We grow compound-semiconductor layers for laser and detector makers, and our present single-chamber machines force wafers through air between two materials. We need a two-reactor molecular beam epitaxy system with a load lock.

1. Build four systems a year, at a works cost of no more than 1.3 million euros each.
2. Take 100 mm wafers to SEMI M1, at least three at a loading.
3. Wafers must travel from the lock to either reactor, and between reactors, without meeting air. They must be heated clean on the way.
4. Reactors must reach 1e-10 mbar after a bake at 130 °C or more. No oil or grease in the vacuum.
5. One reactor must keep growing while the other is open. Losing compressed air must not open a closed chamber.
6. Each reactor needs at least eight source positions, six of them filled. One reactor needs an arsenic supply that can be adjusted during growth. Any beam must be cut off within 0.2 s.
7. Heat the wafer to 700 °C while it turns at 50 rpm or more.
8. Let the grower watch the layer form, and measure beam strength under the wafer, without opening the vacuum.
9. Stay within 4.1 x 5.2 m of floor, 2.5 m of height and 2,600 kg. Control cabinets and helium compressors stand elsewhere.
10. Wafers are loaded by a standing operator, 1.1 to 1.4 m above the floor.
11. Our instruments use ISO 3669 knife-edge flanges, our liquid nitrogen lines end in KF40, and the pump, gauge and heater supplies need 20U of 19-inch rack space (IEC 60297). Compressed air is 5 bar.
12. It must be possible to add another chamber later without letting air into the existing ones.

---

## What the brief loads onto the machine

Air is the main load. A 600 mm reactor lid carries π × 300² × 0.101 = 29 kN. Heat is next: sources run above 1,000 °C beside surfaces at 77 K. The bake rules out rubber at nearly every joint, and the ban on grease means dry bearings. Four systems a year pay for no moulds, and for press tools only in the welded bellows, so the other shapes must come from stock, sheet, simple formers or standard purchases.

## Getting wafers past two reactors

| Option | Result |
|---|---|
| Straight tunnel, reactors on opposite sides | 4.9 m long with the lock door open; chosen |
| Straight tunnel, both reactors on one side | In plan the two pump trains overlap by about 500 mm; kept clear of each other, they take the length to about 5.4 m with the lock door open, over the 5.2 m limit |
| Central chamber with a vacuum robot | Needs a bought robot and its controls; the cost aim decides against it |

The tunnel runs lock, first junction, preparation chamber, second junction. A gate with a blank flange closes the far end and takes the later chamber. The axis is 1,295 mm up, which puts the loading deck at 1,253 mm.

A trolley has seats for four holders. Pushing it with a magnetic rod would need another 3.7 m outside the tunnel, far beyond the floor limit. Instead, six hand knobs drive separate chains in turn. The trolley's 480 mm rack spans the largest gap between chains, 345 mm. Each side has four wheels at least 130 mm apart, so the 86 mm track gap at a gate never takes more than one of them.

The tunnel has a 197 mm bore. In the next size down, 146 mm, the 124 mm wide deck could sit no lower than 39 mm below the axis. Track and chain need another 45 mm under it, and the wall is only 73 mm away.

## Reaching 940 mm into a hot vessel

At each junction a lift takes the holder by a bayonet and sets it on a fork. A carriage outside a sealed square tube pulls the fork's rod by magnets through 1,060 mm, so no sliding seal is needed.

The rod is 25 mm outside and 22.4 mm inside, with I = 6,800 mm⁴. At 1,160 mm overhang a 5 N holder bends it 5 × 1,160³ / (3 × 193,000 × 6,800) = 2 mm, and its own weight adds 1.3 mm. With play and the short bearing span I allow 7 mm, still to be tested. The wafer stage therefore waits 15 mm low, where the sagging holder still clears its cradle by 3.7 mm. It then rises to take the weight.

## Ten beams on one spinning wafer

The wafer lies face down so that melts stay in their crucibles. Ten ports, 36° apart and 48° from upright, point at its centre from crucible mouths 300 mm away. Their bores reach a radius of 296 mm on the dish, which sets the 600 mm vessel.

A 500 mm vessel would bring the mouths to about 233 mm. The inverse-square ratio between the wafer's near and far edges would rise from 1.63 to 1.88, leaving more for rotation to even out.

The heater stands still and the wafer turns under it. Magnets drive the spindle through a closed can. A ball screw sets the height against the air's pull on the bellows, π/4 × 60² × 0.101 = 290 N.

Each filled source has a blade that swings 27° at 270°/s. Reactor B has a needle-valved arsenic cracker. An electron gun faces a screen across each vessel, and a gauge slides in under the raised wafer.

## Holding 1e-10 mbar

Each reactor has about 4 m² of warm steel in vacuum. At 1e-12 mbar l/s per cm² after baking, that gives 4e-8 mbar l/s. If half of a 1,500 l/s cryopump's speed survives the ducts, pressure settles near 5e-11 mbar. Titanium wells and nitrogen-cooled shrouds add margin.

Joints are copper on knife edges. The main flange, 700 mm across, exceeds the sizes used here and takes a copper wire. Rubber stays at the lock door and the valve seats.

The reactor wall is 4.76 mm. Even an endless plain tube of that wall would buckle only at 193,000 / 3.64 × (4.76 / 302)³ = 0.21 MPa, twice atmosphere.

## Carrying a reactor with its pump hung on one side

The vessel sits on two 50.8 mm square tubes with 6.35 mm walls, 770 mm apart. I estimate 490 kg for reactor A, with 130 kg of it about 1.25 m out on the pump side. The nearer tube then takes 245 + 130 × 1.25 / 0.77 = 456 kg. Over its 1,308 mm span that gives 1.4 kN m, or about 110 MPa at the tapped holes. S235 yields at 235 MPa.

Painted mild steel does this as well as stainless for less money, so stainless is kept mainly for vacuum parts, tops and tunnel posts.

## What each family is made of

| Pieces | Material | Process and what it asks |
|---|---|---|
| Frames | S235 | Sawn square tube, welded; square cuts |
| Bench panels | DC01 | Laser-cut; flat |
| Tunnel tubes | 304L | Sawn, ports milled; inside welds |
| Reactor shells, nitrogen shrouds | 316L | Rolled sheet, one seam clear of the openings |
| Source dish, junction halves | 316L, 304L | Spun on simple formers; rounded corners |
| Flanges, ports | 304L, 316L | Turned, then drilled or tapped |
| Wafer holders, shutter blades | molybdenum | Turned and milled; laser-cut |
| Crucibles | pyrolytic boron nitride | Deposited on a form; even wall |
| Arm carriage, front stop, lift handles | 6061-T6 | Milled or turned, anodised |

Gate valves, pumps, gauges, viewports, motors, magnets, bearings, chains and gaskets are bought.

## Building it so that it can be aligned

1. Weld, coat and level the frames; fit racks and posts.
2. Weld, electropolish and leak-test each vessel.
3. Fit tracks, trolley and lifts; bolt the tunnel sections to their gates and lower the line onto its posts.
4. Add reactor gates and arms.
5. Fit manipulator, shroud and instruments, and set each vessel on its stand.
6. Fit sources and shutters to the source dish, lay the wire seal on its rim, wheel it under and raise it.
7. Add the pumps, dock the reactor and align the handover with a dummy holder.
8. Connect services, prove the interlocks and bake.

## Check against the brief

| Need | Verdict |
|---|---|
| 1. Four a year; 1.3 million euros | Processes suit four; not costed, so the parts list must be priced before release. Hand transfer and painted frames serve the aim |
| 2. Three wafers | Met: four seats, five holders. Two in the reactors leave three to load and one seat free for the exchange; four holders would leave only two to load |
| 3. No air; heated clean | Met by layout; cleaning to be tested |
| 4. 1e-10 mbar, 130 °C bake | Missed until jackets heat both vessels and their pump wells for the bake. Their power, their cost and their fit round the ports have to be worked out before release. The pressure is to be tested; 5e-11 estimated. No grease: chains and track rollers are bought dry, but the spindle's 6805 bearings must still be specified dry |
| 5. Independent reactors; air loss | Independence met by layout: each has its own gate. Air loss not shown yet: the gates' order must name an over-centre lock, and those of the vent and roughing valves a closing spring |
| 6. Eight positions, six filled; arsenic; 0.2 s | Ten, six filled; needle valve in B; 27 / 270 = 0.1 s for the swing alone; with the lag of pilot valve and hose, to be tested |
| 7. 700 °C, 50 rpm | Drive set for 60 rpm; heat and torque to be tested |
| 8. Watching and measuring | Provided in both reactors; to be tested |
| 9. Floor and height | Missed in servicing; met in use: 3.64 x 4.65 m, or 4.89 m long with the lock door open; 2.19 m high with the stage raised; the limits are 4.1 x 5.2 m and 2.5 m |
| 9. 2,600 kg | 2,200 kg estimated; to be weighed |
| 10. Loading height | Met: 1,253 mm, within 1.1 to 1.4 m |
| 11. Interfaces | Met: ISO 3669, KF40, 24U for the 20U needed; gates work on 5 bar |
| 12. Later chamber | Met: gate and blank at the far end |

Weak spots that stay open:
- The arm sags, so the handover depends on the stage's height. A sag over 7 + 3.7 = 10.7 mm would need a lower stop on the stage's guide rods.
- The pump wells hang unpropped from the reactors. On A that bends the duct neck to only about 8 MPa, but the vessel wall round its opening has to be worked out before release.
- Servicing goes beyond the room allowed: lifting out a manipulator needs about 2.52 m plus the hook, and a source dish is wheeled out beside its stand. Before release the buyer must say whether the room can give that height and floor for the time it takes.
- One roughing pump serves both cryopumps and must be wheeled over to reactor A. It weighs 27 kg, too much to carry across, so it stands on a base with four braked castors, 30 kg in all. Its inlet is 0.4 m up and A's roughing port 1.6 m, so B's hose, about 1 m long, would end 0.2 m short even if it hung straight. Reactor A therefore has its own 2 m hose, 3 m mains cord and 3 m air hose, packed with the system. Cord and air hose plug into two free couplers of A's terminal box. The cabinet feeds one with 230 V and the other with air through a pilot valve of its own, as the box's eleven are all in use.
- Roughing the tunnel through the lock means overriding the lock gate by hand. The interlock needs a keyed roughing mode that can't open the gate on an evacuated tunnel.

The model doesn't have the bake jackets yet, nor the hose, cord and air hose that are packed for roughing reactor A.

design.py (build123d, millimetres) builds the pieces and their assembly, and ends with product, the parts list, where each made piece names the folder of its shop programs. Its other words: bodies: what moves as one, the first standing still; joins: how the copies of a body hold; joints: a tree, each at 0 in the pose drawn; stops: copies that meet at the end of a range; couples: gears, screws, belts and cables; springs: their two ends; order: each copy with the way it comes from, and how far; show: about six seconds of the product at work; beside: lies by the product; yearly: how many are made in a year; spec: the ratings, loads, sizes and flows of such a product; drives: what moves each axis; tools: tool points with their payload; harnesses: wires and cables with their ends, holds and runs, cut to length. Part 1 of 9:

FILE: design.py
"""Dual-chamber molecular beam epitaxy system: a load lock and a transfer tunnel on a bench, and a reactor on each side."""
from collections import defaultdict, namedtuple
from contextlib import contextmanager
from functools import cache
from math import cos, degrees, pi, radians, sin, sqrt, tan

from build123d import *


# ---------------------------------------------------------------- sizes
# The tunnel runs along y over x = 0. Reactor A stands at -x; reactor B, turned half round, at +x.
AXIS_Z = 1295                                   # tunnel axis and transfer plane
JUNCTION_Y = {"A": 1085, "B": 3750}
REACTOR_X = 940

# Frames: welded square tube
TUBE, TUBE_WALL, TUBE_R = 50.8, 3, 4
BEAM_WALL, BEAM_R = 6.35, 8                     # the tubes that are tapped and carry the vessels
HALF = TUBE / 2
SHEET, HEAVY_SHEET, ROLLED_WALL, THIN_WALL = 1.52, 1.9, 3.04, 1.5
BENCH_W, BENCH_Z0, BENCH_Z1 = 620, 95, 735
BENCH_TOP = BENCH_Z1 + SHEET
BENCH_OPENING = BENCH_Z1 - BENCH_Z0 - 2 * TUBE
BENCH_MID = (BENCH_Z0 + BENCH_Z1) / 2
BENCH_LONG, BENCH_REAR, BENCH_Y = 1295, 1715, (0, 1305, 2660)
BAY_RACK = 494                                  # clear widths between posts
BAY_NARROW = (BENCH_LONG - 4 * TUBE - BAY_RACK) / 2
BAY_REAR, BAY_END = (BENCH_REAR - 4 * TUBE) / 3, BENCH_W - 2 * TUBE
BAY_BACK, BAY_LONG = BENCH_LONG - 2 * TUBE, BENCH_REAR - 2 * TUBE                 # on the -x side
PANEL_SET, PANEL_GAP, PANEL_SCREW_IN, PANEL_SCREW_Z = 10, 1.5, 14.5, 230
STRIP_W, STRIP_T = 20.637, 4.76
RACK_W, RACK_U, RACK_HOLES, RACK_T, RACK_UNITS = 482.6, 44.45, 465, 3.04, 12      # IEC 60297
STAND_X0, STAND_X1, STAND_D, STAND_Z0, STAND_Z1 = 320, 1730, 1540, 120, 1145
STAND_FRONT = {"A": 760, "B": 695}              # from the reactor's axis to the utility side
STAND_MID_Z, STAND_TIE_Z, STAND_BEAM_Y, STAND_INNER_POST = 507, 592, 385, 300
WATER_X, WATER_W = 1185, 2 * (PANEL_SCREW_Z + PANEL_SCREW_IN)
STAND_TWIN_X, STAND_STUB_X = (1320, 1450), (WATER_X - WATER_W / 2 - HALF, WATER_X + WATER_W / 2 + HALF)
DECK_D, DECK_SIDE = 285, 110
WATER_PITCH, WATER_WAYS, WATER_VALVE_Z, WATER_UNION_Z = 53, 5, (422, 352), (280, 210)
BOX_W, BOX_H, BOX_D, BOX_X, BOX_Z = 450, 290, 120, 605, 295

# Knife-edge flanges, ISO 3669: outside, thickness, bolts, thread, bolt circle, recess, knife, tube, tube wall, gasket bore
Flange = namedtuple("Flange", "od t n m pcd recess knife tube wall gasket")
CF = {16: Flange(34, 7.5, 6, 4, 27, 21.4, 18.3, 19.05, 1.5, 16),
      25: Flange(54, 12, 4, 6, 41.3, 33, 27.7, 25.4, 1.5, 25),
      40: Flange(70, 12.7, 6, 6, 58.7, 48.3, 41.9, 38.1, 1.5, 37),
      63: Flange(114, 17.5, 8, 8, 92.2, 82.5, 77.2, 69.85, 3, 63.7),
      100: Flange(152, 20, 16, 8, 130.3, 120.6, 115.3, 101.6, 1.9, 101.8),
      160: Flange(203, 22, 20, 8, 181, 171.4, 166.1, 152.4, 3, 152.6),
      200: Flange(254, 24.5, 24, 8, 231.8, 222.2, 216.9, 203.2, 3, 203.4),
      250: Flange(305, 26, 32, 8, 284, 273.1, 267.5, 254, 3, 254),
      300: Flange(356, 28.5, 30, 10, 325.4, 313.5, 307.3, 304.8, 3, 302)}
KNIFE_DEPTH, KNIFE_FLOOR, KNIFE_ANGLE, GASKET_T, SOCKET = 0.65, 1.2, 20, 2, 6     # a tube ends SOCKET behind the face
PITCH = {3: 0.5, 4: 0.7, 5: 0.8, 6: 1, 8: 1.25, 10: 1.5, 12: 1.75, 16: 2}
CLEAR = {3: 3.4, 4: 4.4, 5: 5.5, 6: 6.7, 8: 8.4, 10: 11, 12: 13.5}
HEX_HEAD = {4: (6, 2.8), 6: (10, 4), 8: (13, 5.3), 10: (16, 6.4)}                 # across flats, height
CAP_HEAD = {3: (5.5, 2.5), 4: (7, 3), 5: (8.5, 4), 6: (10, 5), 8: (13, 6)}        # across, key
BUTTON = {3: (6, 5.7, 1.65, 2), 5: (8, 9.5, 2.75, 3), 6: (10, 10.5, 3.3, 4)}                            # length, head, its height, key
BOLT_LENGTH = {16: 14, 25: 22, 40: 25, 63: 35, 100: 35, 160: 35, 200: 40, 250: 45, 300: 55}
PORT_MINI, PORT_DRIVE, PORT_SHORT, PORT_LONG, PORT_TALL = 50, 100, 65, 90, 160
CIRCLIP_BORE, CIRCLIP_D, CIRCLIP_T = 37, 39, 1.5                                  # DIN 472
TAPER_R, TAPER_L = 0.4, 1.5                     # lead-ins of press fits

# Motor faces, NEMA ICS 16; edge-welded bellows, with their lengths
Frame, Bellows = namedtuple("Frame", "side pitch pilot m"), namedtuple("Bellows", "outer inner folds free fitted shortest longest")
NEMA, MOTOR_FLANGE_T = {14: Frame(35.2, 26, 22, 3), 23: Frame(56.4, 47.14, 38.1, 5)}, 5

# Tunnel
TUNNEL_R = CF[200].tube / 2
TUNNEL_RI = TUNNEL_R - CF[200].wall
DOOR_Y, DOOR_D, DOOR_T, DOOR_FLANGE_T = 1, 254, 19, 20
DOOR_SEAL_D, DOOR_SEAL_CORD, DOOR_GROOVE, DOOR_GROOVE_MOUTH, DOOR_GROOVE_FLOOR, DOOR_GROOVE_ENTRY = 215, 5, 3.9, 4.35, 8.85, 8.2
HINGE_X, HINGE_Z, HINGE_POST, HINGE_PIN, LATCH_X, LATCH_Y, LATCH_PIN, STRAP_T, STRAP_W = 143, 95, 15.875, 10, -146, 11, 6, 6.35, 16
GATE_Y, GATE_FACES, GATE_STROKE = (560, 2655, 4335), {160: 70, 200: 80}, {160: 162, 200: 212}
BUFFER_JOINT_Y, PREP_JOINT_Y, GATE_CYLINDER_X = 2115, 3510, -28
SPHERE_R, SPHERE_WALL = 152.4, 3.04
SPHERE_HALF = sqrt((SPHERE_R - SPHERE_WALL) ** 2 - TUNNEL_R ** 2)                 # where the tunnel's tubes end in a junction
ARM_FACE, LINK_FACE, ION_FACE, LIFT_FACE, HATCH_FACE, SIGHT_FACE = 200, 280, 200, 212, 174, 240
SIGHT_AZIMUTH, SIGHT_RISE = -37, 42
PREP_R, PREP_WALL, PREP_Y0, PREP_Y1, PREP_DISH, PREP_Y = 203.2, 4.76, 2890, 3370, 80, 3148
PREP_TOP_FACE, PREP_BOTTOM_FACE, PREP_SIGHT_FACE, DEGAS_R, DEGAS_AZIMUTH = 228, 232, 260, 78, -140
SUPPORT_Y, SUPPORT_CAP_Z, SUPPORT_LEG, SUPPORT_LEG_X, SUPPORT_JACK_X, SUPPORT_T = (44, 2560, 2745, 4245), 1118, 31.75, 48, 80, 9.53
SADDLE_DROP, SADDLE_T = 143, 12
ION_TOP, ION_BOTTOM, ION_PORT_Z, ION_PORT_FACE = 1062, 775, 895, 250

# Wafer path; heights from the tunnel's axis
WAFER_D, WAFER_T, WAFER_FLAT = 100, 0.525, 32.5                                   # SEMI M1
HOLDER_D, HOLDER_NECK, HOLDER_H, HOLDER_SPIGOT, HOLDER_PIN_Z, HOLDER_GROOVE = 114, 106, 24, 3, 22.5, (9, 17)
TRACK_W, TRACK_T, TRACK_BEND, TRACK_Z1, TRACK_END, TRACK_STOP_X = 84, 3.04, 4, -64, 3, -14
TRACK_Z0 = -sqrt((TUNNEL_RI - TRACK_BEND - TRACK_T) ** 2 - (TRACK_W / 2 - TRACK_BEND - TRACK_T) ** 2) - TRACK_BEND - TRACK_T    # its heels lie in the bore
CHAIN_PITCH, CHAIN_BUSH, CHAIN_INSIDE, CHAIN_STRANDS, CHAIN_PLATES, CHAIN_H = 6.35, 3.3, 3.18, 6.4, 1.8, 5.8                  # ISO 606, 04C-2
CHAIN_Z, SPROCKET_TEETH, TOOTH_W, TOOTH_TIP, SPROCKET_SCREW_Z, DRIVE_FACE = -72, 10, 2.66, 1.3, 8.5, 145
SPROCKET_R = CHAIN_PITCH / 2 / sin(pi / SPROCKET_TEETH)
KNOB_RATIO = 360 / (SPROCKET_TEETH * CHAIN_PITCH)                                 # degrees of a knob for each mm of the trolley
TROLLEY_L, TROLLEY_W, TROLLEY_Y, DECK_Z, DECK_T, SEAT_PITCH, SEATS = 490, 124, 262, -42, 4.76, 124, 4
WHEEL_D, WHEEL_Y = 16, (-225, -95, 95, 225)
SHORT_RUN, MEDIUM_RUN, LONG_RUN = 43, 74, 152   # links from a knob to its idler
KNOBS = ((432, SHORT_RUN, 1), (932, SHORT_RUN, 1), (1965, LONG_RUN, 1), (2495, SHORT_RUN, 1), (3310, MEDIUM_RUN, -1), (4050, MEDIUM_RUN, -1))    # y, run, side
CHAINS = [(y, y - links * CHAIN_PITCH, side) for y, links, side in KNOBS]
TRACK_STOP_Y = (12, 4240)
LIFT_TUBE, LIFT_HANDLE_Z, LIFT_HANDLE_H, LIFT_DOWN, LIFT_UP, GRIPPER_Z, GRIPPER_H = 216, 93, 65, 62, 48, 38, 19
LIFT_ROD, THIMBLE_D, THIMBLE_BORE, HANDLE_D, HANDLE_BORE, HANDLE_FLOOR, HANDLE_TURN = 12, 38, 35, 88, 56, 12, 35
ARM_STROKE, FORK_PARK, ARM_STOP, ARM_CARRIAGE_L, ARM_ROD = 1060, 120, 136, 88, 25
ARM_CARRIAGE = ARM_STOP + ARM_STROKE            # along the arm, from its flange's face

# Reactors; azimuths as on reactor A, with 0 toward the tunnel
VESSEL_R, VESSEL_WALL, LID_Z, LID_T, LID_EDGE = 304.8, 4.76, 1568, 19.05, 5
VESSEL_RI = VESSEL_R - VESSEL_WALL
MAIN_Z, MAIN_T, MAIN_D, MAIN_PCD, MAIN_BOLTS, MAIN_SEAL_D = 1152, 32, 700, 660, 36, 628
MAIN_GROOVE, MAIN_GROOVE_R = 0.6, (MAIN_SEAL_D / 2 - 1.5, MAIN_SEAL_D / 2 + 2)
MOUNT_X, MOUNT_T, MOUNT_W, MOUNT_EYE_X = 16, 28, 150, 50
CRADLE_Z = AXIS_Z - 14                          # the holder's shoulder in the cradle
WAFER_Z = CRADLE_Z - 2
SOURCE_TILT, SOURCE_PORTS, SOURCE_FACE, SOURCE_MOUTH, DISH_AT, DISH_FLOOR_R = 48, 10, 585, 300, 352, 130
SMALL_SOURCES, SPARE_SOURCES, ARSENIC_SOURCE = (1, 6), (2, 3, 5, 7), 4            # arsenic: a cell on reactor A, the cracker on B
SHUTTER_ARM, SHUTTER_AT, SHUTTER_SWING = 112, 288, 27
SHUTTER_FACE = DISH_AT - VESSEL_WALL - 1 + PORT_SHORT
LID_PORT_FACE = LID_Z - LID_T + PORT_SHORT
NITROGEN_TOP, NITROGEN_R, NITROGEN_AZIMUTHS = 1800, 257, (-124, -29, 92)
LID_SPARES = ((63, 8, 230), (63, 172, 240), (40, -86, 255))
MAIN_SHUTTER_AZIMUTH, MAIN_SHUTTER_R, MAIN_SHUTTER_Z, MAIN_SHUTTER_SWING = 146, 205, 1255, 45
SIDE_FACE = {40: 388, 63: 362, 100: 365, 160: 368}
BEAM_Z, FLUX_Z = WAFER_Z - 7, WAFER_Z - 17
# flange, azimuth, height, what it carries
SIDE_PORTS = {"A": ((160, -68, 1434, "blank"), (63, -91, 1285, "cold gauge"), (63, -112, FLUX_Z, "flux monitor"), (40, -150, 1305, "analyser"),
                    (40, -165, 1385, "gauge"), (100, 172, AXIS_Z, "window"), (63, 140, BEAM_Z, "gun"), (100, -40, BEAM_Z, "screen"),
                    (40, -26, 1420, "blank"), (40, -7, 1440, "blank")),
              "B": ((40, -100, 1385, "gauge"), (63, 31, FLUX_Z, "flux monitor"), (40, -152, 1297, "analyser"),
                    (100, 172, AXIS_Z, "window"), (63, 52, BEAM_Z, "gun"), (100, -128, BEAM_Z, "screen"), (40, 127, 1305, "small window"),
                    (40, 141, 1308, "blank"), (40, 149, 1434, "blank"), (40, 144, 1234, "quartz monitor"))}
FLUX_STROKE, FLUX_PARK = 200, 330               # stroke, and the carriage's place from the flange
SHROUD_R, SHROUD_RI, SHROUD_T, SHROUD_Z0, SHROUD_Z1 = 276, 238, 1.9, 1170, 1520
DUCT_Z, WELL_DUCT_FACE, WELL_Z0, WELL_SIDE_FACE, WELL_PIPE_X = 1370, 238, 1215, 248, 118
WELL_R = CF[300].tube / 2
WELL_RI = WELL_R - CF[300].wall
WELL_Y, WELL_TOP = {"A": 1095, "B": 608}, {"A": 1648, "B": 1775}
WELL_GAUGES = ((25, 1683), (25, 1578))
SLANT_RISE, SLANT_Z, SLANT_FACE = 32, 1300, 345
ELBOW_Z, ELBOW_FACE, ELBOW_LEG, ELBOW_CUT = 1350, 230, 210, 95
SCROLL_AT, SCROLL_AZIMUTH, SCROLL_AXIS_Z = (1112, 2372), 65, 205

# Substrate manipulator; heights from the floor
STAGE_FLANGE_Z, STAGE_BELLOWS_Z, STAGE_PLATE_Z, STAGE_PLATE_T, STAGE_TOP = 1610, 1718, 1795, 19.05, 2174
STAGE_DOWN, STAGE_UP, STAGE_SCREW_Y, STAGE_GUIDE_X, STAGE_LEAD = 15, 20, -142, 40, 2
STAGE_FOOT_Z, STAGE_BRIDGE_Z, STAGE_COVER_TOP = 1665, 1834, 1938
STAGE_BELT_Z, STAGE_MOTOR_X, STAGE_PULLEY_TEETH, STAGE_PINION_TEETH = 1886, 91.5, 56, 14
BELT_PITCH, BELT_CORD, BELT_GROOVE, BELT_GROOVE_DEPTH = 5, 0.57, 3.3, 2.15                # ISO 13050, H5M
STAGE_PULLEY_D, STAGE_PINION_D = (round(teeth * BELT_PITCH / pi - 2 * BELT_CORD, 2) for teeth in (STAGE_PULLEY_TEETH, STAGE_PINION_TEETH))
CRADLE_POST_R, CRADLE_TOP_Z, HEATER_Z = 80, 1380, AXIS_Z + 28

SS, SS316, STEEL, ALU, MOLY, TITANIUM = "stainless steel 304L", "stainless steel 316L", "mild steel S235", "aluminium 6061-T6", "molybdenum", "titanium grade 2"
BRIGHT, BLUE, GREY, WHITE, BLACK, CREAM = "stainless steel", "#1b2f4b paint", "#b9bcbe paint", "#dde3e5 paint", "#17171a paint", "#cfd0c4 paint"
BLACK_ANODISED = "black anodised aluminium"

# ---------------------------------------------------------------- features
X, Y, Z = Vector(1, 0, 0), Vector(0, 1, 0), Vector(0, 0, 1)
HERE, FLIP, ALONG_X, ALONG_Y, UPRIGHT = Pos(0, 0, 0), Rot(180, 0, 0), Rot(0, 90, 0), Rot(-90, 0, 0), Rot(90, 0, 0)
CUT = Mode.SUBTRACT


def up(z):
    return Pos(0, 0, z)


def turn(angle):
    return Rot(0, 0, angle)


def aim(origin, z_dir, x_dir):
    return Plane(origin=origin, x_dir=x_dir, z_dir=z_dir).location


def radial(azimuth, r, z=0, rise=0):
    """A place at r from (0, 0, z) whose z points outward, and whose y points upward."""
    a, e = radians(azimuth), radians(rise)
    out = Vector(cos(a) * cos(e), sin(a) * cos(e), sin(e))
    return aim(Z * z + out * r, out, (-sin(a), cos(a), 0))


def polar(azimuth, r, z=0):
    return Pos(r * cos(radians(azimuth)), r * sin(radians(azimuth)), z)


def circle_of(n, pcd, at=HERE, start=None):
    """Places on a bolt circle; they straddle the x axis unless a start is given."""
    return [at * turn((180 / n if start is None else start) + k * 360 / n) * Pos(pcd / 2, 0, 0) for k in range(n)]


def grid(xs, ys, at=HERE):
    return [at * Pos(x, y, 0) for x in xs for y in ys]


def both(v):
    return (-v, v)


def point(place, x=0, y=0, z=0):
    return [round(v, 3) + 0.0 for v in (place * Pos(x, y, z)).position]


def heading(place, way=Z):
    return [round(v, 6) + 0.0 for v in (place * Pos(*way)).position - place.position]


def rod(d, z0, z1, *at, mode=Mode.ADD):
    with Locations(*[a * up((z0 + z1) / 2) for a in at or [HERE]]):
        Cylinder(d / 2, abs(z1 - z0), mode=mode)


def hole(d, z0, z1, *at):
    rod(d, z0, z1, *at, mode=CUT)


def raise_sketch(sketch, z0, z1, at, mode):
    with BuildPart() as body:
        extrude(up(z0) * sketch, z1 - z0, dir=Z)
    with Locations(*(at or [HERE])):
        add(body.part, mode=mode)


def slab(xs, ys, zs, *at, r=0, mode=Mode.ADD):
    """A block between two values on each axis, its edges along z rounded by r."""
    with BuildSketch() as outline:
        with Locations((sum(xs) / 2, sum(ys) / 2)):
            w, h = abs(xs[1] - xs[0]), abs(ys[1] - ys[0])
            RectangleRounded(w, h, r) if r else Rectangle(w, h)
    raise_sketch(outline.sketch, min(zs), max(zs), at, mode)


def pocket(xs, ys, zs, *at, r=0):
    slab(xs, ys, zs, *at, r=r, mode=CUT)


def outline_of(points, plane=Plane.XY):
    """A closed outline; a third number rounds that corner."""
    with BuildSketch(plane) as outline:
        with BuildLine():
            Polyline(*[p[:2] for p in points], close=True)
        make_face()
        for x, y, r in (p for p in points if len(p) == 3):
            fillet(outline.vertices().sort_by_distance((x, y, 0))[0], r)
    return outline.sketch


def prism(points, z0, z1, *at, mode=Mode.ADD):
    raise_sketch(outline_of(points), z0, z1, at, mode)


def hexagon(flats, z0, z1, *at, mode=Mode.ADD):
    with BuildSketch() as outline:
        RegularPolygon(flats / 2, 6, major_radius=False, rotation=30)
    raise_sketch(outline.sketch, z0, z1, at, mode)


def channel(width, z0, z1, t, r):
    """The section of a sheet that is folded up along both sides."""
    side = [(width / 2, z0, r + t), (width / 2, z1), (width / 2 - t, z1), (width / 2 - t, z0 + t, r)]
    return side + [(-x, *rest) for x, *rest in reversed(side)]


def turned(profile, *at, mode=Mode.ADD):
    """Revolves a closed (radius, z) profile."""
    with BuildPart() as body:
        revolve(outline_of(profile, Plane.XZ), Axis.Z)
    with Locations(*(at or [HERE])):
        add(body.part, mode=mode)


def stepped(z0, steps, *at, bore=0, mode=Mode.ADD):
    """A turned body from z0 through (diameter, up to z) steps."""
    profile, z = [(bore / 2, z0)], z0
    for d, to in steps:
        profile += [(d / 2, z), (d / 2, to)]
        z = to
    turned(profile + [(bore / 2, z)], *at, mode=mode)


def taper_end(d, *at):
    """The lead-in on the end of a pressed shaft or bush; z points out of the end."""
    turned([(d / 2 - TAPER_R, 0), (d / 2 + 1, 0), (d / 2 + 1, -TAPER_L), (d / 2, -TAPER_L)], *at, mode=CUT)


def taper_mouth(d, *at):
    """The lead-in at the mouth of a bore; z points out of it."""
    turned([(0, 0), (d / 2 + TAPER_R, 0), (d / 2, -TAPER_L), (0, -TAPER_L)], *at, mode=CUT)


def bent(d, wall, at, moves):
    """Tube, or wire if it has no wall. Each move is a straight, a turn about it, and a bend's angle and radius."""
    bore = d - 2 * wall if wall else 0
    with BuildPart() as p:
        for straight, twist, angle, r in moves:
            stepped(0, [(d, straight)], at, bore=bore)
            at = at * up(straight) * turn(twist)
            if angle:
                with BuildSketch(Plane(at)):
                    Circle(d / 2)
                    if bore:
                        Circle(bore / 2, mode=CUT)
                revolve(axis=Axis((r, 0, 0), Y).located(at), revolution_arc=angle)
                at = at * Pos(r, 0, 0) * Rot(0, angle, 0) * Pos(-r, 0, 0)
    return p.part


def knife_edge(size):
    """The seal's section from the floor over the knife to the wall of the recess."""
    f = CF[size]
    r = f.recess / 2
    return [(f.knife / 2 - 0.2, -KNIFE_FLOOR), (f.knife / 2, -KNIFE_DEPTH), (r, -KNIFE_DEPTH - (r - f.knife / 2) * tan(radians(KNIFE_ANGLE)), 0.4)]


def cf_disc(size, bore=0, at=HERE, t=None):
    """A knife-edge flange with its face on z = 0 and its body below."""
    f, edge = CF[size], 0.6
    t = t or f.t
    turned([(bore / 2, -KNIFE_FLOOR), *knife_edge(size), (f.recess / 2, 0), (f.od / 2 - edge, 0), (f.od / 2, -edge), (f.od / 2, -t), (bore / 2, -t)], at)


def cf_flange(size, bore=0, at=HERE, tapped=False):
    f = CF[size]
    cf_disc(size, bore, at)
    hole(f.m if tapped else CLEAR[f.m], -f.t, 0, *circle_of(f.n, f.pcd, at))


def bore_of(size):
    return CF[size].tube - 2 * CF[size].wall


def thread(male, d, z0, z1, *at, pitch=None):
    return [{"male": male, "d": d, "pitch": pitch or PITCH[d], "from": point(a, z=z0), "to": point(a, z=z1)} for a in at or [HERE]]


# ---------------------------------------------------------------- parts list and order of assembly
PIECES, PLACES, BODIES = {}, defaultdict(list), defaultdict(list, frame=[])
JOINS, JOINTS, STOPS, COUPLES, DRIVES, SPRINGS, TOOLS, MATES, VACUUM, HARNESSES = ([] for _ in range(10))
STEPS = [[]]


def listed(**entry):
    """Enters make_<piece> in the parts list under its own name."""
    def enter(function):
        folder = function.__name__.removeprefix("make_")
        words = " ".join(w.upper() if w in ("a", "b") or w[:2] == "cf" else w.capitalize() if w[1:2].isdigit() else w for w in folder.split("_"))
        make = cache(function)
        make.title = words[0].upper() + words[1:]
        PIECES[make.title] = entry if "bought" in entry else {"folder": folder, **entry}
        return make
    return enter


def made(material=SS, finish=BRIGHT, **more):
    return listed(material=material, finish=finish, **more)


def bought(name, grams=None, finish=BRIGHT, **more):
    return listed(bought=name, finish=finish, **({"grams": grams} if grams else {}), **more)


def copy_of(make, place, body=None, **joins):
    PLACES[make.title].append(place)
    name = f"{make.title}-{len(PLACES[make.title])}"
    if body:
        BODIES[body].append(name)
    for kind, others in joins.items():
        JOINS.extend([name, other, kind] for other in ([others] if isinstance(others, str) else others))
    return name


def place_of(name):
    title, _, number = name.rpartition("-")
    return PLACES[title][int(number) - 1]


def step(names, way, travel, **more):
    STEPS[-1].append({"put": list(names), **({"from": list(way), "travel": travel} if STEPS[-1] and not more else more)})


def put(make, place, travel=60, way=Z, body=None, **joins):
    """One copy, which comes from `way` in its own frame."""
    name = copy_of(make, place, body, **joins)
    step([name], heading(place, way), travel)
    return name


def put_all(make, places, travel=60, way=Z, body=None, **joins):
    """Copies that come from one side in one step."""
    names = [copy_of(make, place, body, **joins) for place in places]
    step(names, heading(places[0], way), travel)
    return names


def put_unit(parts, place, travel=60, way=Z):
    """The (piece, body) parts of one bought unit."""
    names = [copy_of(make, place, body) for make, body in parts]
    step(names, heading(place, way), travel)
    return names


@contextmanager
def group(name, way=Z, travel=100):
    """What is put inside is built aside, and then comes from `way`."""
    STEPS.append([])
    yield
    steps = STEPS.pop()
    STEPS[-1].append({"group": name, "steps": steps})
    step(["@" + name], way, travel)


def lead_in(*moves):
    """The last step comes by these straight moves, listed from its place outward."""
    STEPS[-1][-1] = {"put": STEPS[-1][-1]["put"], "path": list(moves)}


def joint(name, kind, place, way=Z, span=None, on="frame", **more):
    JOINTS.append({"name": name, "type": kind, "on": on, "moves": name, "at": point(place), "axis": heading(place, way), **({"range": span} if span else {}), **more})


def stop(name, at, *between):
    STOPS.append({"joint": name, "at": at, "between": list(between)})


def drive(name, by, rated, peak, speed, brake=False):
    DRIVES.append({"joint": name, "by": list(by), "rated": rated, "peak": peak, "speed": speed, "brake": brake})


def flow(of, bar, bore, inlet, outlet):
    return {"of": of, "bar": bar, "bore": bore, "in": point(inlet), "out": point(outlet)}


def copies(make):
    return [place * make() for place in PLACES[make.title]]


# ---------------------------------------------------------------- screws
def cap_screw(m, length):
    head, key = CAP_HEAD[m]
    with BuildPart() as p:
        stepped(-length, [(m, 0), (head, m)])
        hexagon(key, 0.45 * m, m, mode=CUT)
    return p.part


def button_screw(m):
    length, head, height, key = BUTTON[m]
    with BuildPart() as p:
        turned([(0, -length), (m / 2, -length), (m / 2, 0), (head / 2, 0), (head / 2, 0.5), (0.4 * head, 0.55 * height), (0.24 * head, height), (0, height)])
        hexagon(key, 0.35 * height, height, mode=CUT)
    return p.part


def hex_bolt(m, length):
    flats, height = HEX_HEAD[m]
    with BuildPart() as p:
        rod(m, -length, 0)
        hexagon(flats, 0, height)
    return p.part


def plain_ring(od, bore, z0, z1):
    with BuildPart() as p:
        stepped(z0, [(od, z1)], bore=bore)
    return p.part


def pressed_bush(od, bore, z0, z1):
    with BuildPart() as p:
        stepped(z0, [(od, z1)], bore=bore)
        taper_end(od, up(z0) * FLIP)
    return p.part


def pressed_collar(od, bore, z0, z1):
    with BuildPart() as p:
        stepped(z0, [(od, z1)], bore=bore)
        taper_mouth(bore, up(z0) * FLIP)
    return p.part


@bought("ISO7380 M5x8")
def make_panel_screw():
    return button_screw(5)


def screw_kit(m, places, length=None):
    # The screws of one motor, one panel or one row of panels are listed as one pack
    kind, length = ("socket cap", length) if length else ("button head", BUTTON[m][0])
    return bought(f"pack of {len(places)} {kind} screws M{m} x {length}", material="stainless steel 304", threads=thread(True, m, 0, -length, *places))


def pack(part, places):
    with BuildPart() as p:
        with Locations(*places):
            add(part)
    return p.part


def screw_pattern(m, places, length=None):
    return pack(cap_screw(m, length) if length else button_screw(m), places)


@bought("ISO4026 M4x5")
def make_set_screw():
    with BuildPart() as p:
        rod(4, -5, 0)
        hexagon(2, -2, 0, mode=CUT)
    return p.part


@bought("stainless retaining clip DIN 472 37 x 1.5", 4)
def make_bore_circlip():
    with BuildPart() as p:
        stepped(-CIRCLIP_T, [(CIRCLIP_D, 0)], bore=CIRCLIP_D - 7)
        pocket((0, CIRCLIP_D), both(4), (-CIRCLIP_T, 0))
    return p.part


# ---------------------------------------------------------------- stepper motors and welded bellows
def motor_screws(frame, at=HERE):
    return grid(both(NEMA[frame].pitch / 2), both(NEMA[frame].pitch / 2), at)


def stepper_case(frame, length, shaft, depth):
    """The shaft reaches `depth` into the case."""
    side, pitch, pilot, m = NEMA[frame]
    with BuildPart() as p:
        slab(both(side / 2), both(side / 2), (0, length), r=4)
        hole(2.8 * m, MOTOR_FLANGE_T, length, *grid(both(pitch / 2 + 1), both(pitch / 2 + 1)))
        rod(pilot, -1.6, 0)
        hole(CLEAR[m], 0, MOTOR_FLANGE_T, *motor_screws(frame))
        hole(shaft + 0.1, -1.6, depth)
    return p.part


@screw_kit(5, motor_screws(23), 12)
def make_motor_screw_kit():
    return screw_pattern(5, motor_screws(23), 12)


@screw_kit(3, motor_screws(14), 12)
def make_small_motor_screw_kit():
    return screw_pattern(3, motor_screws(14), 12)


def bellows_tube(size):
    return plain_ring(size.outer, size.inner, 0, size.fitted)


# ---------------------------------------------------------------- the knife-edge kit
def gasket(size):
    """A copper gasket as the two knives have bitten it."""
    f = CF[size]
    outside, half = f.recess - 0.15, GASKET_T / 2
    flank = f.knife / 2 + (half - KNIFE_DEPTH) / tan(radians(KNIFE_ANGLE))
    side = [(f.gasket / 2, half), (f.knife / 2 - 0.2, half), (f.knife / 2, KNIFE_DEPTH), (flank, half), (outside / 2 - 0.25, half), (outside / 2, half - 0.25)]
    with BuildPart() as p:
        turned(side + [(r, -z) for r, z in reversed(side)])
    return p.part


def bolt_places(size, half):
    return circle_of(CF[size].n, CF[size].pcd)[:CF[size].n // (2 if half else 1)]


def bolt_circle(size, half=False):
    return pack(hex_bolt(CF[size].m, BOLT_LENGTH[size]), bolt_places(size, half))


def bolt_kit(size, half=False):
    # Every flange bolt is drawn; those of one joint, or of one side of a joint round a tube, are listed as the pack they are sold in
    places, m, length = bolt_places(size, half), CF[size].m, BOLT_LENGTH[size]
    return bought(f"pack of {len(places)} silver-plated hexagon bolts M{m} x {length} for CF{size}", material="stainless steel 316", threads=thread(True, m, 0, -length, *places))


@bought("CF16 copper gasket", finish="copper", material="copper OFHC")
def make_cf16_gasket():
    return gasket(16)


@bought("CF25 copper gasket", finish="copper", material="copper OFHC")
def make_cf25_gasket():
    return gasket(25)


@bought("CF40 copper gasket", finish="copper", material="copper OFHC")
def make_cf40_gasket():
    return gasket(40)


@bought("CF63 copper gasket", finish="copper", material="copper OFHC")
def make_cf63_gasket():
    return gasket(63)


@bought("CF100 copper gasket", finish="copper", material="copper OFHC")
def make_cf100_gasket():
    return gasket(100)


@bought("CF160 copper gasket", finish="copper", material="copper OFHC")
def make_cf160_gasket():
    return gasket(160)


@bought("CF200 copper gasket", finish="copper", material="copper OFHC")
def make_cf200_gasket():
    return gasket(200)


@bought("CF250 copper gasket", finish="copper", material="copper OFHC")
def make_cf250_gasket():
    return gasket(250)


@bought("CF300 copper gasket", finish="copper", material="copper OFHC")
def make_cf300_gasket():
    return gasket(300)


@bolt_kit(40)
def make_cf40_bolt_kit():
    return bolt_circle(40)


@bolt_kit(63)
def make_cf63_bolt_kit():
    return bolt_circle(63)


@bolt_kit(100)
def make_cf100_bolt_kit():
    return bolt_circle(100)


@bolt_kit(160)
def make_cf160_bolt_kit():
    return bolt_circle(160)


@bolt_kit(300)
def make_cf300_bolt_kit():
    return bolt_circle(300)


@bolt_kit(16, half=True)
def make_cf16_half_bolt_kit():
    return bolt_circle(16, half=True)


@bolt_kit(25, half=True)
def make_cf25_half_bolt_kit():
    return bolt_circle(25, half=True)


@bolt_kit(63, half=True)
def make_cf63_half_bolt_kit():
    return bolt_circle(63, half=True)


@bolt_kit(100, half=True)
def make_cf100_half_bolt_kit():
    return bolt_circle(100, half=True)


@bolt_kit(160, half=True)
def make_cf160_half_bolt_kit():
    return bolt_circle(160, half=True)


@bolt_kit(200, half=True)
def make_cf200_half_bolt_kit():
    return bolt_circle(200, half=True)


@bolt_kit(250, half=True)
def make_cf250_half_bolt_kit():
    return bolt_circle(250, half=True)


def weld_flange(size, tapped, tube_size=None):
    """A flange with a socket for its tube, welded from the inside."""
    with BuildPart() as p:
        cf_flange(size, bore_of(tube_size or size), tapped=tapped)
        hole(CF[tube_size or size].tube, -CF[size].t, -SOCKET)
    return p.part


@made()
def make_cf100_tapped_flange():
    return weld_flange(100, True)


@made()
def make_cf160_tapped_flange():
    return weld_flange(160, True)


@made()
def make_cf200_tapped_flange():
    return weld_flange(200, True)


@made()
def make_cf250_tapped_flange():
    return weld_flange(250, True)


@made()
def make_cf300_tapped_flange():
    return weld_flange(300, True)


@made()
def make_cf160_flange():
    return weld_flange(160, False)


@made()
def make_cf200_flange():
    return weld_flange(200, False)


@made()
def make_cf250_flange():
    return weld_flange(250, False)


def half_nipple(size, length):
    # A small port has flange and neck in one piece
    with BuildPart() as p:
        cf_flange(size, bore_of(size), tapped=True)
        stepped(-length, [(CF[size].tube, -CF[size].t)], bore=bore_of(size))
    return p.part


@made()
def make_cf16_port():
    return half_nipple(16, PORT_MINI)


@made()
def make_cf25_port():
    return half_nipple(25, PORT_DRIVE)


@made()
def make_cf40_short_port():
    return half_nipple(40, PORT_SHORT)


@made()
def make_cf40_port():
    return half_nipple(40, PORT_LONG)


@made()
def make_cf40_tall_port():
    return half_nipple(40, PORT_TALL)


@made()
def make_cf63_port():
    return half_nipple(63, PORT_SHORT)


def neck(size, face, start=0, saddle=0, across=ALONG_Y):
    """A port's tube in its flange's frame. The vessel's axis lies `face` behind; the tube is cut square at `start`, or to a bore of radius `saddle`."""
    with BuildPart() as p:
        stepped(start - face, [(CF[size].tube, -SOCKET)], bore=bore_of(size))
        if saddle:
            hole(2 * saddle, -600, 600, up(-face) * across)
    return p.part


def blank(size):
    with BuildPart() as p:
        cf_flange(size, at=FLIP)
    return p.part


@made()
def make_cf40_blank():
    return blank(40)


@made()
def make_cf63_blank():
    return blank(63)


@made()
def make_cf100_blank():
    return blank(100)


@made()
def make_cf160_blank():
    return blank(160)


@made()
def make_cf200_blank():
    return blank(200)


GASKETS = {16: make_cf16_gasket, 25: make_cf25_gasket, 40: make_cf40_gasket, 63: make_cf63_gasket, 100: make_cf100_gasket,
           160: make_cf160_gasket, 200: make_cf200_gasket, 250: make_cf250_gasket, 300: make_cf300_gasket}
BOLT_KITS = {40: make_cf40_bolt_kit, 63: make_cf63_bolt_kit, 100: make_cf100_bolt_kit, 160: make_cf160_bolt_kit, 300: make_cf300_bolt_kit}
HALF_KITS = {16: make_cf16_half_bolt_kit, 25: make_cf25_half_bolt_kit, 63: make_cf63_half_bolt_kit, 100: make_cf100_half_bolt_kit,
             160: make_cf160_half_bolt_kit, 200: make_cf200_half_bolt_kit, 250: make_cf250_half_bolt_kit}
TAPPED = {100: make_cf100_tapped_flange, 160: make_cf160_tapped_flange, 200: make_cf200_tapped_flange,
          250: make_cf250_tapped_flange, 300: make_cf300_tapped_flange}
BLANKS = {40: make_cf40_blank, 63: make_cf63_blank, 100: make_cf100_blank, 160: make_cf160_blank, 200: make_cf200_blank}


def weld_port(wall, face, tube, flange=None):
    """TIG-welds a port into a wall, and gives the copy that has the seal face."""
    name = put(tube, face, 130, weld=wall)
    return put(flange, face, 40, weld=name) if flange else name


def seal(size, face):
    put(GASKETS[size], face, 10)


CRAMPED = 2                                     # for halves: they come round a neighbour


def bolt_up(size, face, halves=False):
    """Bolts through the flange that lies on this face; from two sides where something wider stands behind it."""
    for angle in (0, 180) if halves or size not in BOLT_KITS else [None]:
        put(BOLT_KITS[size] if angle is None else HALF_KITS[size], face * up(CF[size].t) * turn(angle or 0), BOLT_LENGTH[size] + 1)
        if halves == CRAMPED:
            aside = max(CF[size].tube / 2 + 5, min(CF[size].od / 2 + 25, 100))
            lead_in(heading(face, Z * (BOLT_LENGTH[size] + 1)), heading(face * turn(angle), Y * aside))


def fit(size, face, *parts, travel=30, halves=False):
    """Gasket, a flanged piece or bought unit, and bolts."""
    seal(size, face)
    names = put_unit([part if isinstance(part, tuple) else (part, None) for part in parts], face, travel)
    bolt_up(size, face, halves)
    return names


@contextmanager
def fitted(name, size, face, travel, halves=False):
    """The same for a flanged assembly that is built aside."""
    seal(size, face)
    with group(name, heading(face), travel):
        yield
    bolt_up(size, face, halves)


# ---------------------------------------------------------------- gate valves, viewports and gauges, bought
def gate_valve(size, grams, body=False):
    f, half = CF[size], GATE_FACES[size] / 2
    holes = thread(False, f.m, half, half - 17, *circle_of(f.n, f.pcd), *circle_of(f.n, f.pcd, FLIP))
    return bought(f"UHV gate valve CF{size} with air cylinder, 24 V pilot and end switches", grams, **({"threads": holes} if body else {}))


def gate_case(size, top, thick):
    """The flat case between two tapped flanges; the flow is along z and the gate opens along y."""
    f, half = CF[size], GATE_FACES[size] / 2
    w = f.od / 2 + 2
    prism([(-w, -w, w - 10), (w, -w, w - 10), (w, top), (-w, top)], -thick / 2, thick / 2)
    for side in (HERE, FLIP):
        cf_disc(size, 0, side * up(half), half - thick / 2)


def gate_room(size, stem_top):
    f, half = CF[size], GATE_FACES[size] / 2
    r = f.tube / 2 + 6.2
    hole(bore_of(size), -half, half)
    pocket(both(r), (-r + 0.2, r - 0.2 + GATE_STROKE[size]), both(10.1), r=r - 5)
    hole(16.2, 0, stem_top + GATE_STROKE[size] + 2, ALONG_Y)
    hole(f.m, half - 17, half, *circle_of(f.n, f.pcd), *circle_of(f.n, f.pcd, FLIP))


def gate_plate(size, stem_top):
    with BuildPart() as p:
        rod(CF[size].tube + 12, -10, 10)
        rod(16, 0, stem_top, ALONG_Y)
    return p.part


@gate_valve(200, 19000, body=True)
def make_tunnel_valve_body():
    bonnet, ribs, offset = 418, (222, 302), GATE_CYLINDER_X
    with BuildPart() as p:
        gate_case(200, bonnet, 36)
        slab(both(140), (bonnet, bonnet + 18), both(36))
        for y in ribs:
            slab(both(132), (y, y + 6), both(27))
        for x in both(108):
            slab((x - 3, x + 3), (ribs[1], bonnet), both(27))
        slab((offset - 42, offset + 42), (bonnet + 18, 478), both(30))
        stepped(478, [(104, 490), (78, 522)], Pos(offset, 0, 0) * ALONG_Y)
        slab((offset - 47, offset + 47), both(47), (522, 630), ALONG_Y, r=12)
        stepped(630, [(30, 638), (10, 664)], Pos(offset, 0, 0) * ALONG_Y)                 # position pointer
        rod(10, bonnet + 18, bonnet + 24, *grid((-126, -84, 42, 84, 126), both(27), ALONG_Y))
        rod(10, 0, 58, *[Pos(offset, y, 0) * ALONG_X for y in (540, 612)])                # air unions
        gate_room(200, 380)
    return p.part


@gate_valve(200, 3500)
def make_cf200_valve_gate():
    return gate_plate(200, 380)


@gate_valve(160, 12250, body=True)
def make_reactor_valve_body():
    bonnet = 325
    with BuildPart() as p:
        gate_case(160, bonnet, 32)
        slab(both(114), (bonnet, bonnet + 16), both(32))
        slab(both(106), (215, 221), both(24))
        rod(60, bonnet + 16, 385, ALONG_Y)
        slab(both(40), both(36), (385, 535), ALONG_Y, r=8)
        stepped(535, [(22, 541), (9, 562)], ALONG_Y)
        slab(both(22), (440, 520), (36, 76), r=4)                                         # pilot valve
        rod(18, 76, 100, Pos(0, 462, 0))
        gate_room(160, 340)
    return p.part


@gate_valve(160, 2200)
def make_reactor_valve_gate():
    return gate_plate(160, 340)


@gate_valve(200, 19000, body=True)
def make_pump_valve_body():
    with BuildPart() as p:
        gate_case(200, 400, 36)
        slab(both(129), (-150, -60), both(14))
        slab(both(132), (215, 221), both(30))
        slab(both(134), (290, 400), both(36))
        slab(both(142), (400, 416), both(42))
        rod(10, 416, 422, *grid((-125, -75, 75, 125), both(30), ALONG_Y))
        rod(56, 416, 445, ALONG_Y)
        slab(both(50), both(44), (445, 600), ALONG_Y, r=8)
        for side in both(1):
            slab((side * 50, side * 68), (500, 545), both(13))                            # pilot and switch plugs
        gate_room(200, 380)
    return p.part


def add_gate_valve(name, size, middle, body, gate, way=Z, split=90):
    """Bolts a shut valve to the flange that lies against `way`."""
    face = middle * (HERE if way == -Z else FLIP) * up(GATE_FACES[size] / 2)
    seal(size, face * FLIP)
    parts = put_unit([(body, None), (gate, name)], middle, 30, way)
    bolt_up(size, face * turn(split), halves=CRAMPED if size == 160 else True)
    joint(name, "slide", middle, Y, [0, GATE_STROKE[size]])
    for end in (0, GATE_STROKE[size]):
        stop(name, end, parts[1], parts[0])
    drive(name, parts[:2], 600, 750, 70, brake=True)
    return parts


GLASS_D, GLASS_T, GLASS_SEAT = {40: 36, 63: 63, 100: 94}, 5, 7
LARGE_VIEWPORT = "CF100 viewport, plain, or shuttered with friction brake"


def viewport_frame(size):
    with BuildPart() as p:
        cf_flange(size, GLASS_D[size] - 4, FLIP)
        hole(GLASS_D[size], CF[size].t - GLASS_SEAT, CF[size].t)
    return p.part


def viewport_glass(size):
    seat = CF[size].t - GLASS_SEAT
    return plain_ring(GLASS_D[size], 0, seat, seat + GLASS_T)


@bought("CF63 viewport", 900)
def make_cf63_viewport():
    return viewport_frame(63)


@bought("CF63 viewport", 35, "clear", material="glass")
def make_cf63_viewport_glass():
    return viewport_glass(63)


@bought(LARGE_VIEWPORT, 1600)
def make_cf100_viewport():
    return viewport_frame(100)


@bought(LARGE_VIEWPORT, 80, "clear", material="glass")
def make_cf100_viewport_glass():
    return viewport_glass(100)


@bought("CF40 ionisation gauge head 24 V 10 W", 650)
def make_ion_gauge():
    with BuildPart() as p:
        cf_flange(40, 30, FLIP)
        stepped(CF[40].t, [(36, 44), (45, 50), (43, 104), (30, 110), (14, 118)])
        hole(30, 0, 40)
    return p.part


@bought("CF63 wide-range gauge 24 V 16 W", 1700)
def make_lock_gauge():
    with BuildPart() as p:
        cf_flange(63, 30, FLIP)
        turned([(0, CF[63].t), (19, CF[63].t), (19, 45), (26, 45), (26, 150, 12), (7, 150), (7, 158), (0, 158)])
        hole(30, 0, 40)
    return p.part


@bought("CF16 bellows valve with air actuator", 270)
def make_vent_valve():
    with BuildPart() as p:
        cf_flange(16, 10, FLIP)
        stepped(CF[16].t, [(18, 27), (30, 62), (16, 78), (20, 96)])
        rod(12, -20, 0, up(88) * ALONG_X)
        hole(10, 0, 30)
        rod(10, -32, 32, up(45) * ALONG_X)
    return p.part


@bought("CF16 pressure relief valve", 110)
def make_relief_valve():
    with BuildPart() as p:
        cf_flange(16, 10, FLIP)
        stepped(CF[16].t, [(18, 26), (32, 35), (18, 36)])
    return p.part


# A shuttered viewport: a flap on an upright spindle keeps the beams off the glass. x across, y up, z outward.
WINDOW_KNOB = {40: (78, 150), 100: (128, 196)}


def window_axis(size):
    return CF[size].t / 2


def window_seat(size):
    return window_axis(size) + GLASS_D[size] / 2


def window_frame(size):
    f, stem = CF[size], up(window_axis(size)) * ALONG_Y
    with BuildPart() as p:
        cf_flange(size, GLASS_D[size] - 4, FLIP * turn(30 if size == 40 else 0))
        stepped(f.t, [(GLASS_D[size] + 6, window_seat(size) + GLASS_SEAT)], bore=GLASS_D[size] - 4)
        hole(GLASS_D[size], window_seat(size), 100)
        stepped(f.od / 2 - 2, [(f.t - 2, f.od / 2 + 14), (30, f.od / 2 + 28), (18, WINDOW_KNOB[size][0] - 0.2)], stem)
        hole(4.1, 0, WINDOW_KNOB[size][0], stem)
    return p.part


def window_flap(size):
    """Flap, spindle and knob."""
    z0, z1 = WINDOW_KNOB[size]
    with BuildPart() as p:
        rod(GLASS_D[size] - 7, window_axis(size) - 0.5, window_axis(size) + 0.5)
        stepped(0, [(4, z0), (27, z1 - 8), (14, z1)], up(window_axis(size)) * ALONG_Y)
    return p.part


@bought("CF40 shuttered viewport with friction brake", 520)
def make_cf40_window_frame():
    return window_frame(40)


@bought("CF40 shuttered viewport with friction brake", finish="clear", material="glass")
def make_cf40_window_glass():
    return viewport_glass(40)


@bought("CF40 shuttered viewport with friction brake", 95, "black oxide stainless steel", material=SS)
def make_cf40_window_flap():
    return window_flap(40)


@bought(LARGE_VIEWPORT, 2100)
def make_cf100_window_frame():
    return window_frame(100)


@bought(LARGE_VIEWPORT, 140, "black oxide stainless steel", material=SS)
def make_cf100_window_flap():
    return window_flap(100)


@bought(LARGE_VIEWPORT, 80, "#e2e4d8 paint", material="glass")
def make_screen_glass():
    """Coated with phosphor, it shows the pattern of the gun's electrons."""
    return viewport_glass(100)


WINDOWS = {"small window": (make_cf40_window_frame, make_cf40_window_glass, make_cf40_window_flap),
           "window": (make_cf100_window_frame, make_cf100_viewport_glass, make_cf100_window_flap),
           "screen": (make_cf100_window_frame, make_screen_glass, make_cf100_window_flap)}


def add_window(name, kind, size, face):
    """A CF40 port for a window is welded on half a bolt pitch round, so that the spindle passes between two bolts."""
    frame, glass, flap = WINDOWS[kind]
    upright = face * turn(-30 if size == 40 else 0)
    seal(size, face)
    parts = [copy_of(frame, upright), copy_of(glass, upright * up(window_seat(size) + GLASS_SEAT - CF[size].t)), copy_of(flap, upright, name)]
    step(parts, heading(face), 30)
    bolt_up(size, face)
    joint(name, "hinge", upright * up(window_axis(size)), Y, holds_by=[parts[0], parts[2]])


# ---------------------------------------------------------------- frames
def frame_tube(length, wall=TUBE_WALL, r=TUBE_R):
    with BuildPart() as p:
        with BuildSketch():
            RectangleRounded(TUBE, TUBE, r)
            RectangleRounded(TUBE - 2 * wall, TUBE - 2 * wall, r - wall, mode=CUT)
        extrude(amount=length)
    return p.part


@made(STEEL, BLUE)
def make_bench_corner_post():
    return frame_tube(BENCH_Z1 - BENCH_Z0)


@made(STEEL, BLUE)
def make_bench_post():
    return frame_tube(BENCH_OPENING)


@made(STEEL, BLUE)
def make_bench_cross_rail():
    return frame_tube(BAY_END)


@made(STEEL, BLUE)
def make_bench_long_rail():
    return frame_tube(BAY_BACK)


@made(STEEL, BLUE)
def make_bench_rear_rail():
    return frame_tube(BAY_LONG)


def levelling_foot(d, under):
    with BuildPart() as p:
        turned([(0, 0), (d / 2, 0), (d / 2, 10, 3), (14, 24), (0, 24)])
        stepped(24, [(18, 36), (16, under + 35)])
        hexagon(24, 36, 62)
        slab(both(HALF - 1), both(HALF - 1), (under - 3, under), r=TUBE_R)
        slab(both(HALF - TUBE_WALL), both(HALF - TUBE_WALL), (under, under + 20), r=2)
    return p.part


@bought("levelling foot M16, pad 58, with steel tube insert", 590, "black oxide steel")
def make_bench_foot():
    return levelling_foot(58, BENCH_Z0)


@bought("levelling foot M16, pad 105, with steel tube insert", 710, "black oxide steel")
def make_stand_foot():
    return levelling_foot(105, STAND_Z0)


class Weldment:
    """Square tubes, each MIG-welded to those that it butts against."""

    def __init__(self, at=HERE):
        self.at, self.members = at, []

    def tube(self, make, start, along, way):
        place = aim(start, along, way)
        ends = [Vector(start), Vector(start) + along * make().bounding_box().size.Z]
        box = [(min(a, b) - HALF * (1 - abs(d)), max(a, b) + HALF * (1 - abs(d))) for a, b, d in zip(*ends, along)]
        shared = lambda other: sorted(min(a[1], b[1]) - max(a[0], b[0]) for a, b in zip(box, other))
        name = put(make, self.at * place, 60, X, weld=[n for n, other in self.members if shared(other)[0] > -0.01 and shared(other)[1] > HALF])
        self.members.append((name, box))
        return name

    def rails_under(self, z):
        return [name for name, (_, _, (low, _)) in self.members if abs(low + TUBE - z) < 0.01]


def add_feet(posts, foot):
    # The inserts are driven in on ribs, which aren't drawn
    for post in posts:
        put(foot, Pos(*point(place_of(post))[:2], 0), 50, -Z, press=post)


# ---------------------------------------------------------------- bench; a bay's frame has x across, y up and z outward
def panel_screws(bay):
    return grid(both(bay / 2 - PANEL_SCREW_IN), both(PANEL_SCREW_Z))


def bench_panel(bay):
    with BuildPart() as p:
        slab(both(bay / 2 - PANEL_GAP), both(BENCH_OPENING / 2 - PANEL_GAP), (0, SHEET), r=2)
        hole(CLEAR[5], 0, SHEET, *panel_screws(bay))
    return p.part


@made("steel DC01", GREY)
def make_bench_end_panel():
    return bench_panel(BAY_END)


@made("steel DC01", GREY)
def make_bench_narrow_panel():
    return bench_panel(BAY_NARROW)


@made("steel DC01", GREY)
def make_bench_rear_panel():
    return bench_panel(BAY_REAR)


@made("steel DC01", GREY)
def make_bench_back_panel():
    return bench_panel(BAY_BACK)


@made("steel DC01", GREY)
def make_bench_long_panel():
    return bench_panel(BAY_LONG)


@screw_kit(5, grid([0], both(PANEL_SCREW_Z)))
def make_panel_edge_screw_kit():
    return screw_pattern(5, grid([0], both(PANEL_SCREW_Z)))


BENCH_BAYS = {1: ((BAY_RACK, BAY_NARROW, BAY_NARROW), (BAY_END, BAY_RACK), (BAY_REAR,) * 3), -1: ([BAY_BACK], [BAY_BACK], [BAY_LONG])}


def side_bays(section, side):
    """The width and the frame of each bay along one side of a section."""
    widths = BENCH_BAYS[side][section]
    return [(width, Pos(0, BENCH_Y[section] + (k + 1) * TUBE + sum(widths[:k]) + width / 2, 0) * radial(90 - 90 * side, BENCH_W / 2 - PANEL_SET, BENCH_MID))
            for k, width in enumerate(widths)]


def side_panels(side):
    return [(width, at) for section in range(len(BENCH_Y)) for width, at in side_bays(section, side) if width != BAY_RACK]


def side_screws(side):
    return [at * up(SHEET) * screw for width, at in side_panels(side) for screw in panel_screws(width)]


@screw_kit(5, side_screws(1))
def make_front_panel_screw_kit():
    return screw_pattern(5, side_screws(1))


@screw_kit(5, side_screws(-1))
def make_back_panel_screw_kit():
    return screw_pattern(5, side_screws(-1))


PANELS = {BAY_END: make_bench_end_panel, BAY_NARROW: make_bench_narrow_panel, BAY_REAR: make_bench_rear_panel, BAY_BACK: make_bench_back_panel, BAY_LONG: make_bench_long_panel}
RACK_ROWS = (1, 2, 3, 5, 1)                     # heights in units, from the top

RACK_Y = [(RACK_UNITS / 2 - sum(RACK_ROWS[:k]) - u / 2) * RACK_U for k, u in enumerate(RACK_ROWS)]


def rack_holes(units):
    return [0] if units == 1 else both(units * RACK_U / 2 - 6.35)


def strip(m, heights, opening=BENCH_OPENING):
    with BuildPart() as p:
        slab((PANEL_SCREW_IN - STRIP_W, PANEL_SCREW_IN), both(opening / 2 - 5), (-STRIP_T, 0))
        hole(m, -STRIP_T, 0, *grid([0], heights))
    return p.part


@made(STEEL, BLUE)
def make_panel_strip():
    return strip(5, both(PANEL_SCREW_Z))


RACK_SCREW_Y = [y + dy for y, u in zip(RACK_Y, RACK_ROWS) for dy in rack_holes(u)]


@made(STEEL, BLUE)
def make_rack_strip():
    return strip(6, RACK_SCREW_Y)


RACK_SCREWS = grid(both(RACK_HOLES / 2), RACK_SCREW_Y)


@screw_kit(6, RACK_SCREWS)
def make_rack_screw_kit():
    return screw_pattern(6, RACK_SCREWS)


GROMMET_X, GROMMET_Y, GROMMET_D = -215, (640, 1420, 3300), 60                     # by section
SUPPORT_SCREW_X = 140
BEARER_Y = (HALF, BENCH_Y[1] + BENCH_LONG - HALF, *SUPPORT_Y[2:])


def bench_top(section, length):
    y0 = BENCH_Y[section]
    with BuildPart() as p:
        slab(both(BENCH_W / 2), (0, length), (0, SHEET), r=3)
        hole(CLEAR[6], 0, SHEET, *grid(both(SUPPORT_SCREW_X), [y - y0 for y in BEARER_Y if y0 < y < y0 + length]))
        hole(GROMMET_D, 0, SHEET, Pos(GROMMET_X, GROMMET_Y[section] - y0, 0))
    return p.part


@made("stainless steel 304")
def make_bench_front_top():
    return bench_top(0, BENCH_LONG)


@made("stainless steel 304")
def make_bench_middle_top():
    return bench_top(1, BENCH_LONG)


@made("stainless steel 304")
def make_bench_rear_top():
    return bench_top(2, BENCH_REAR)
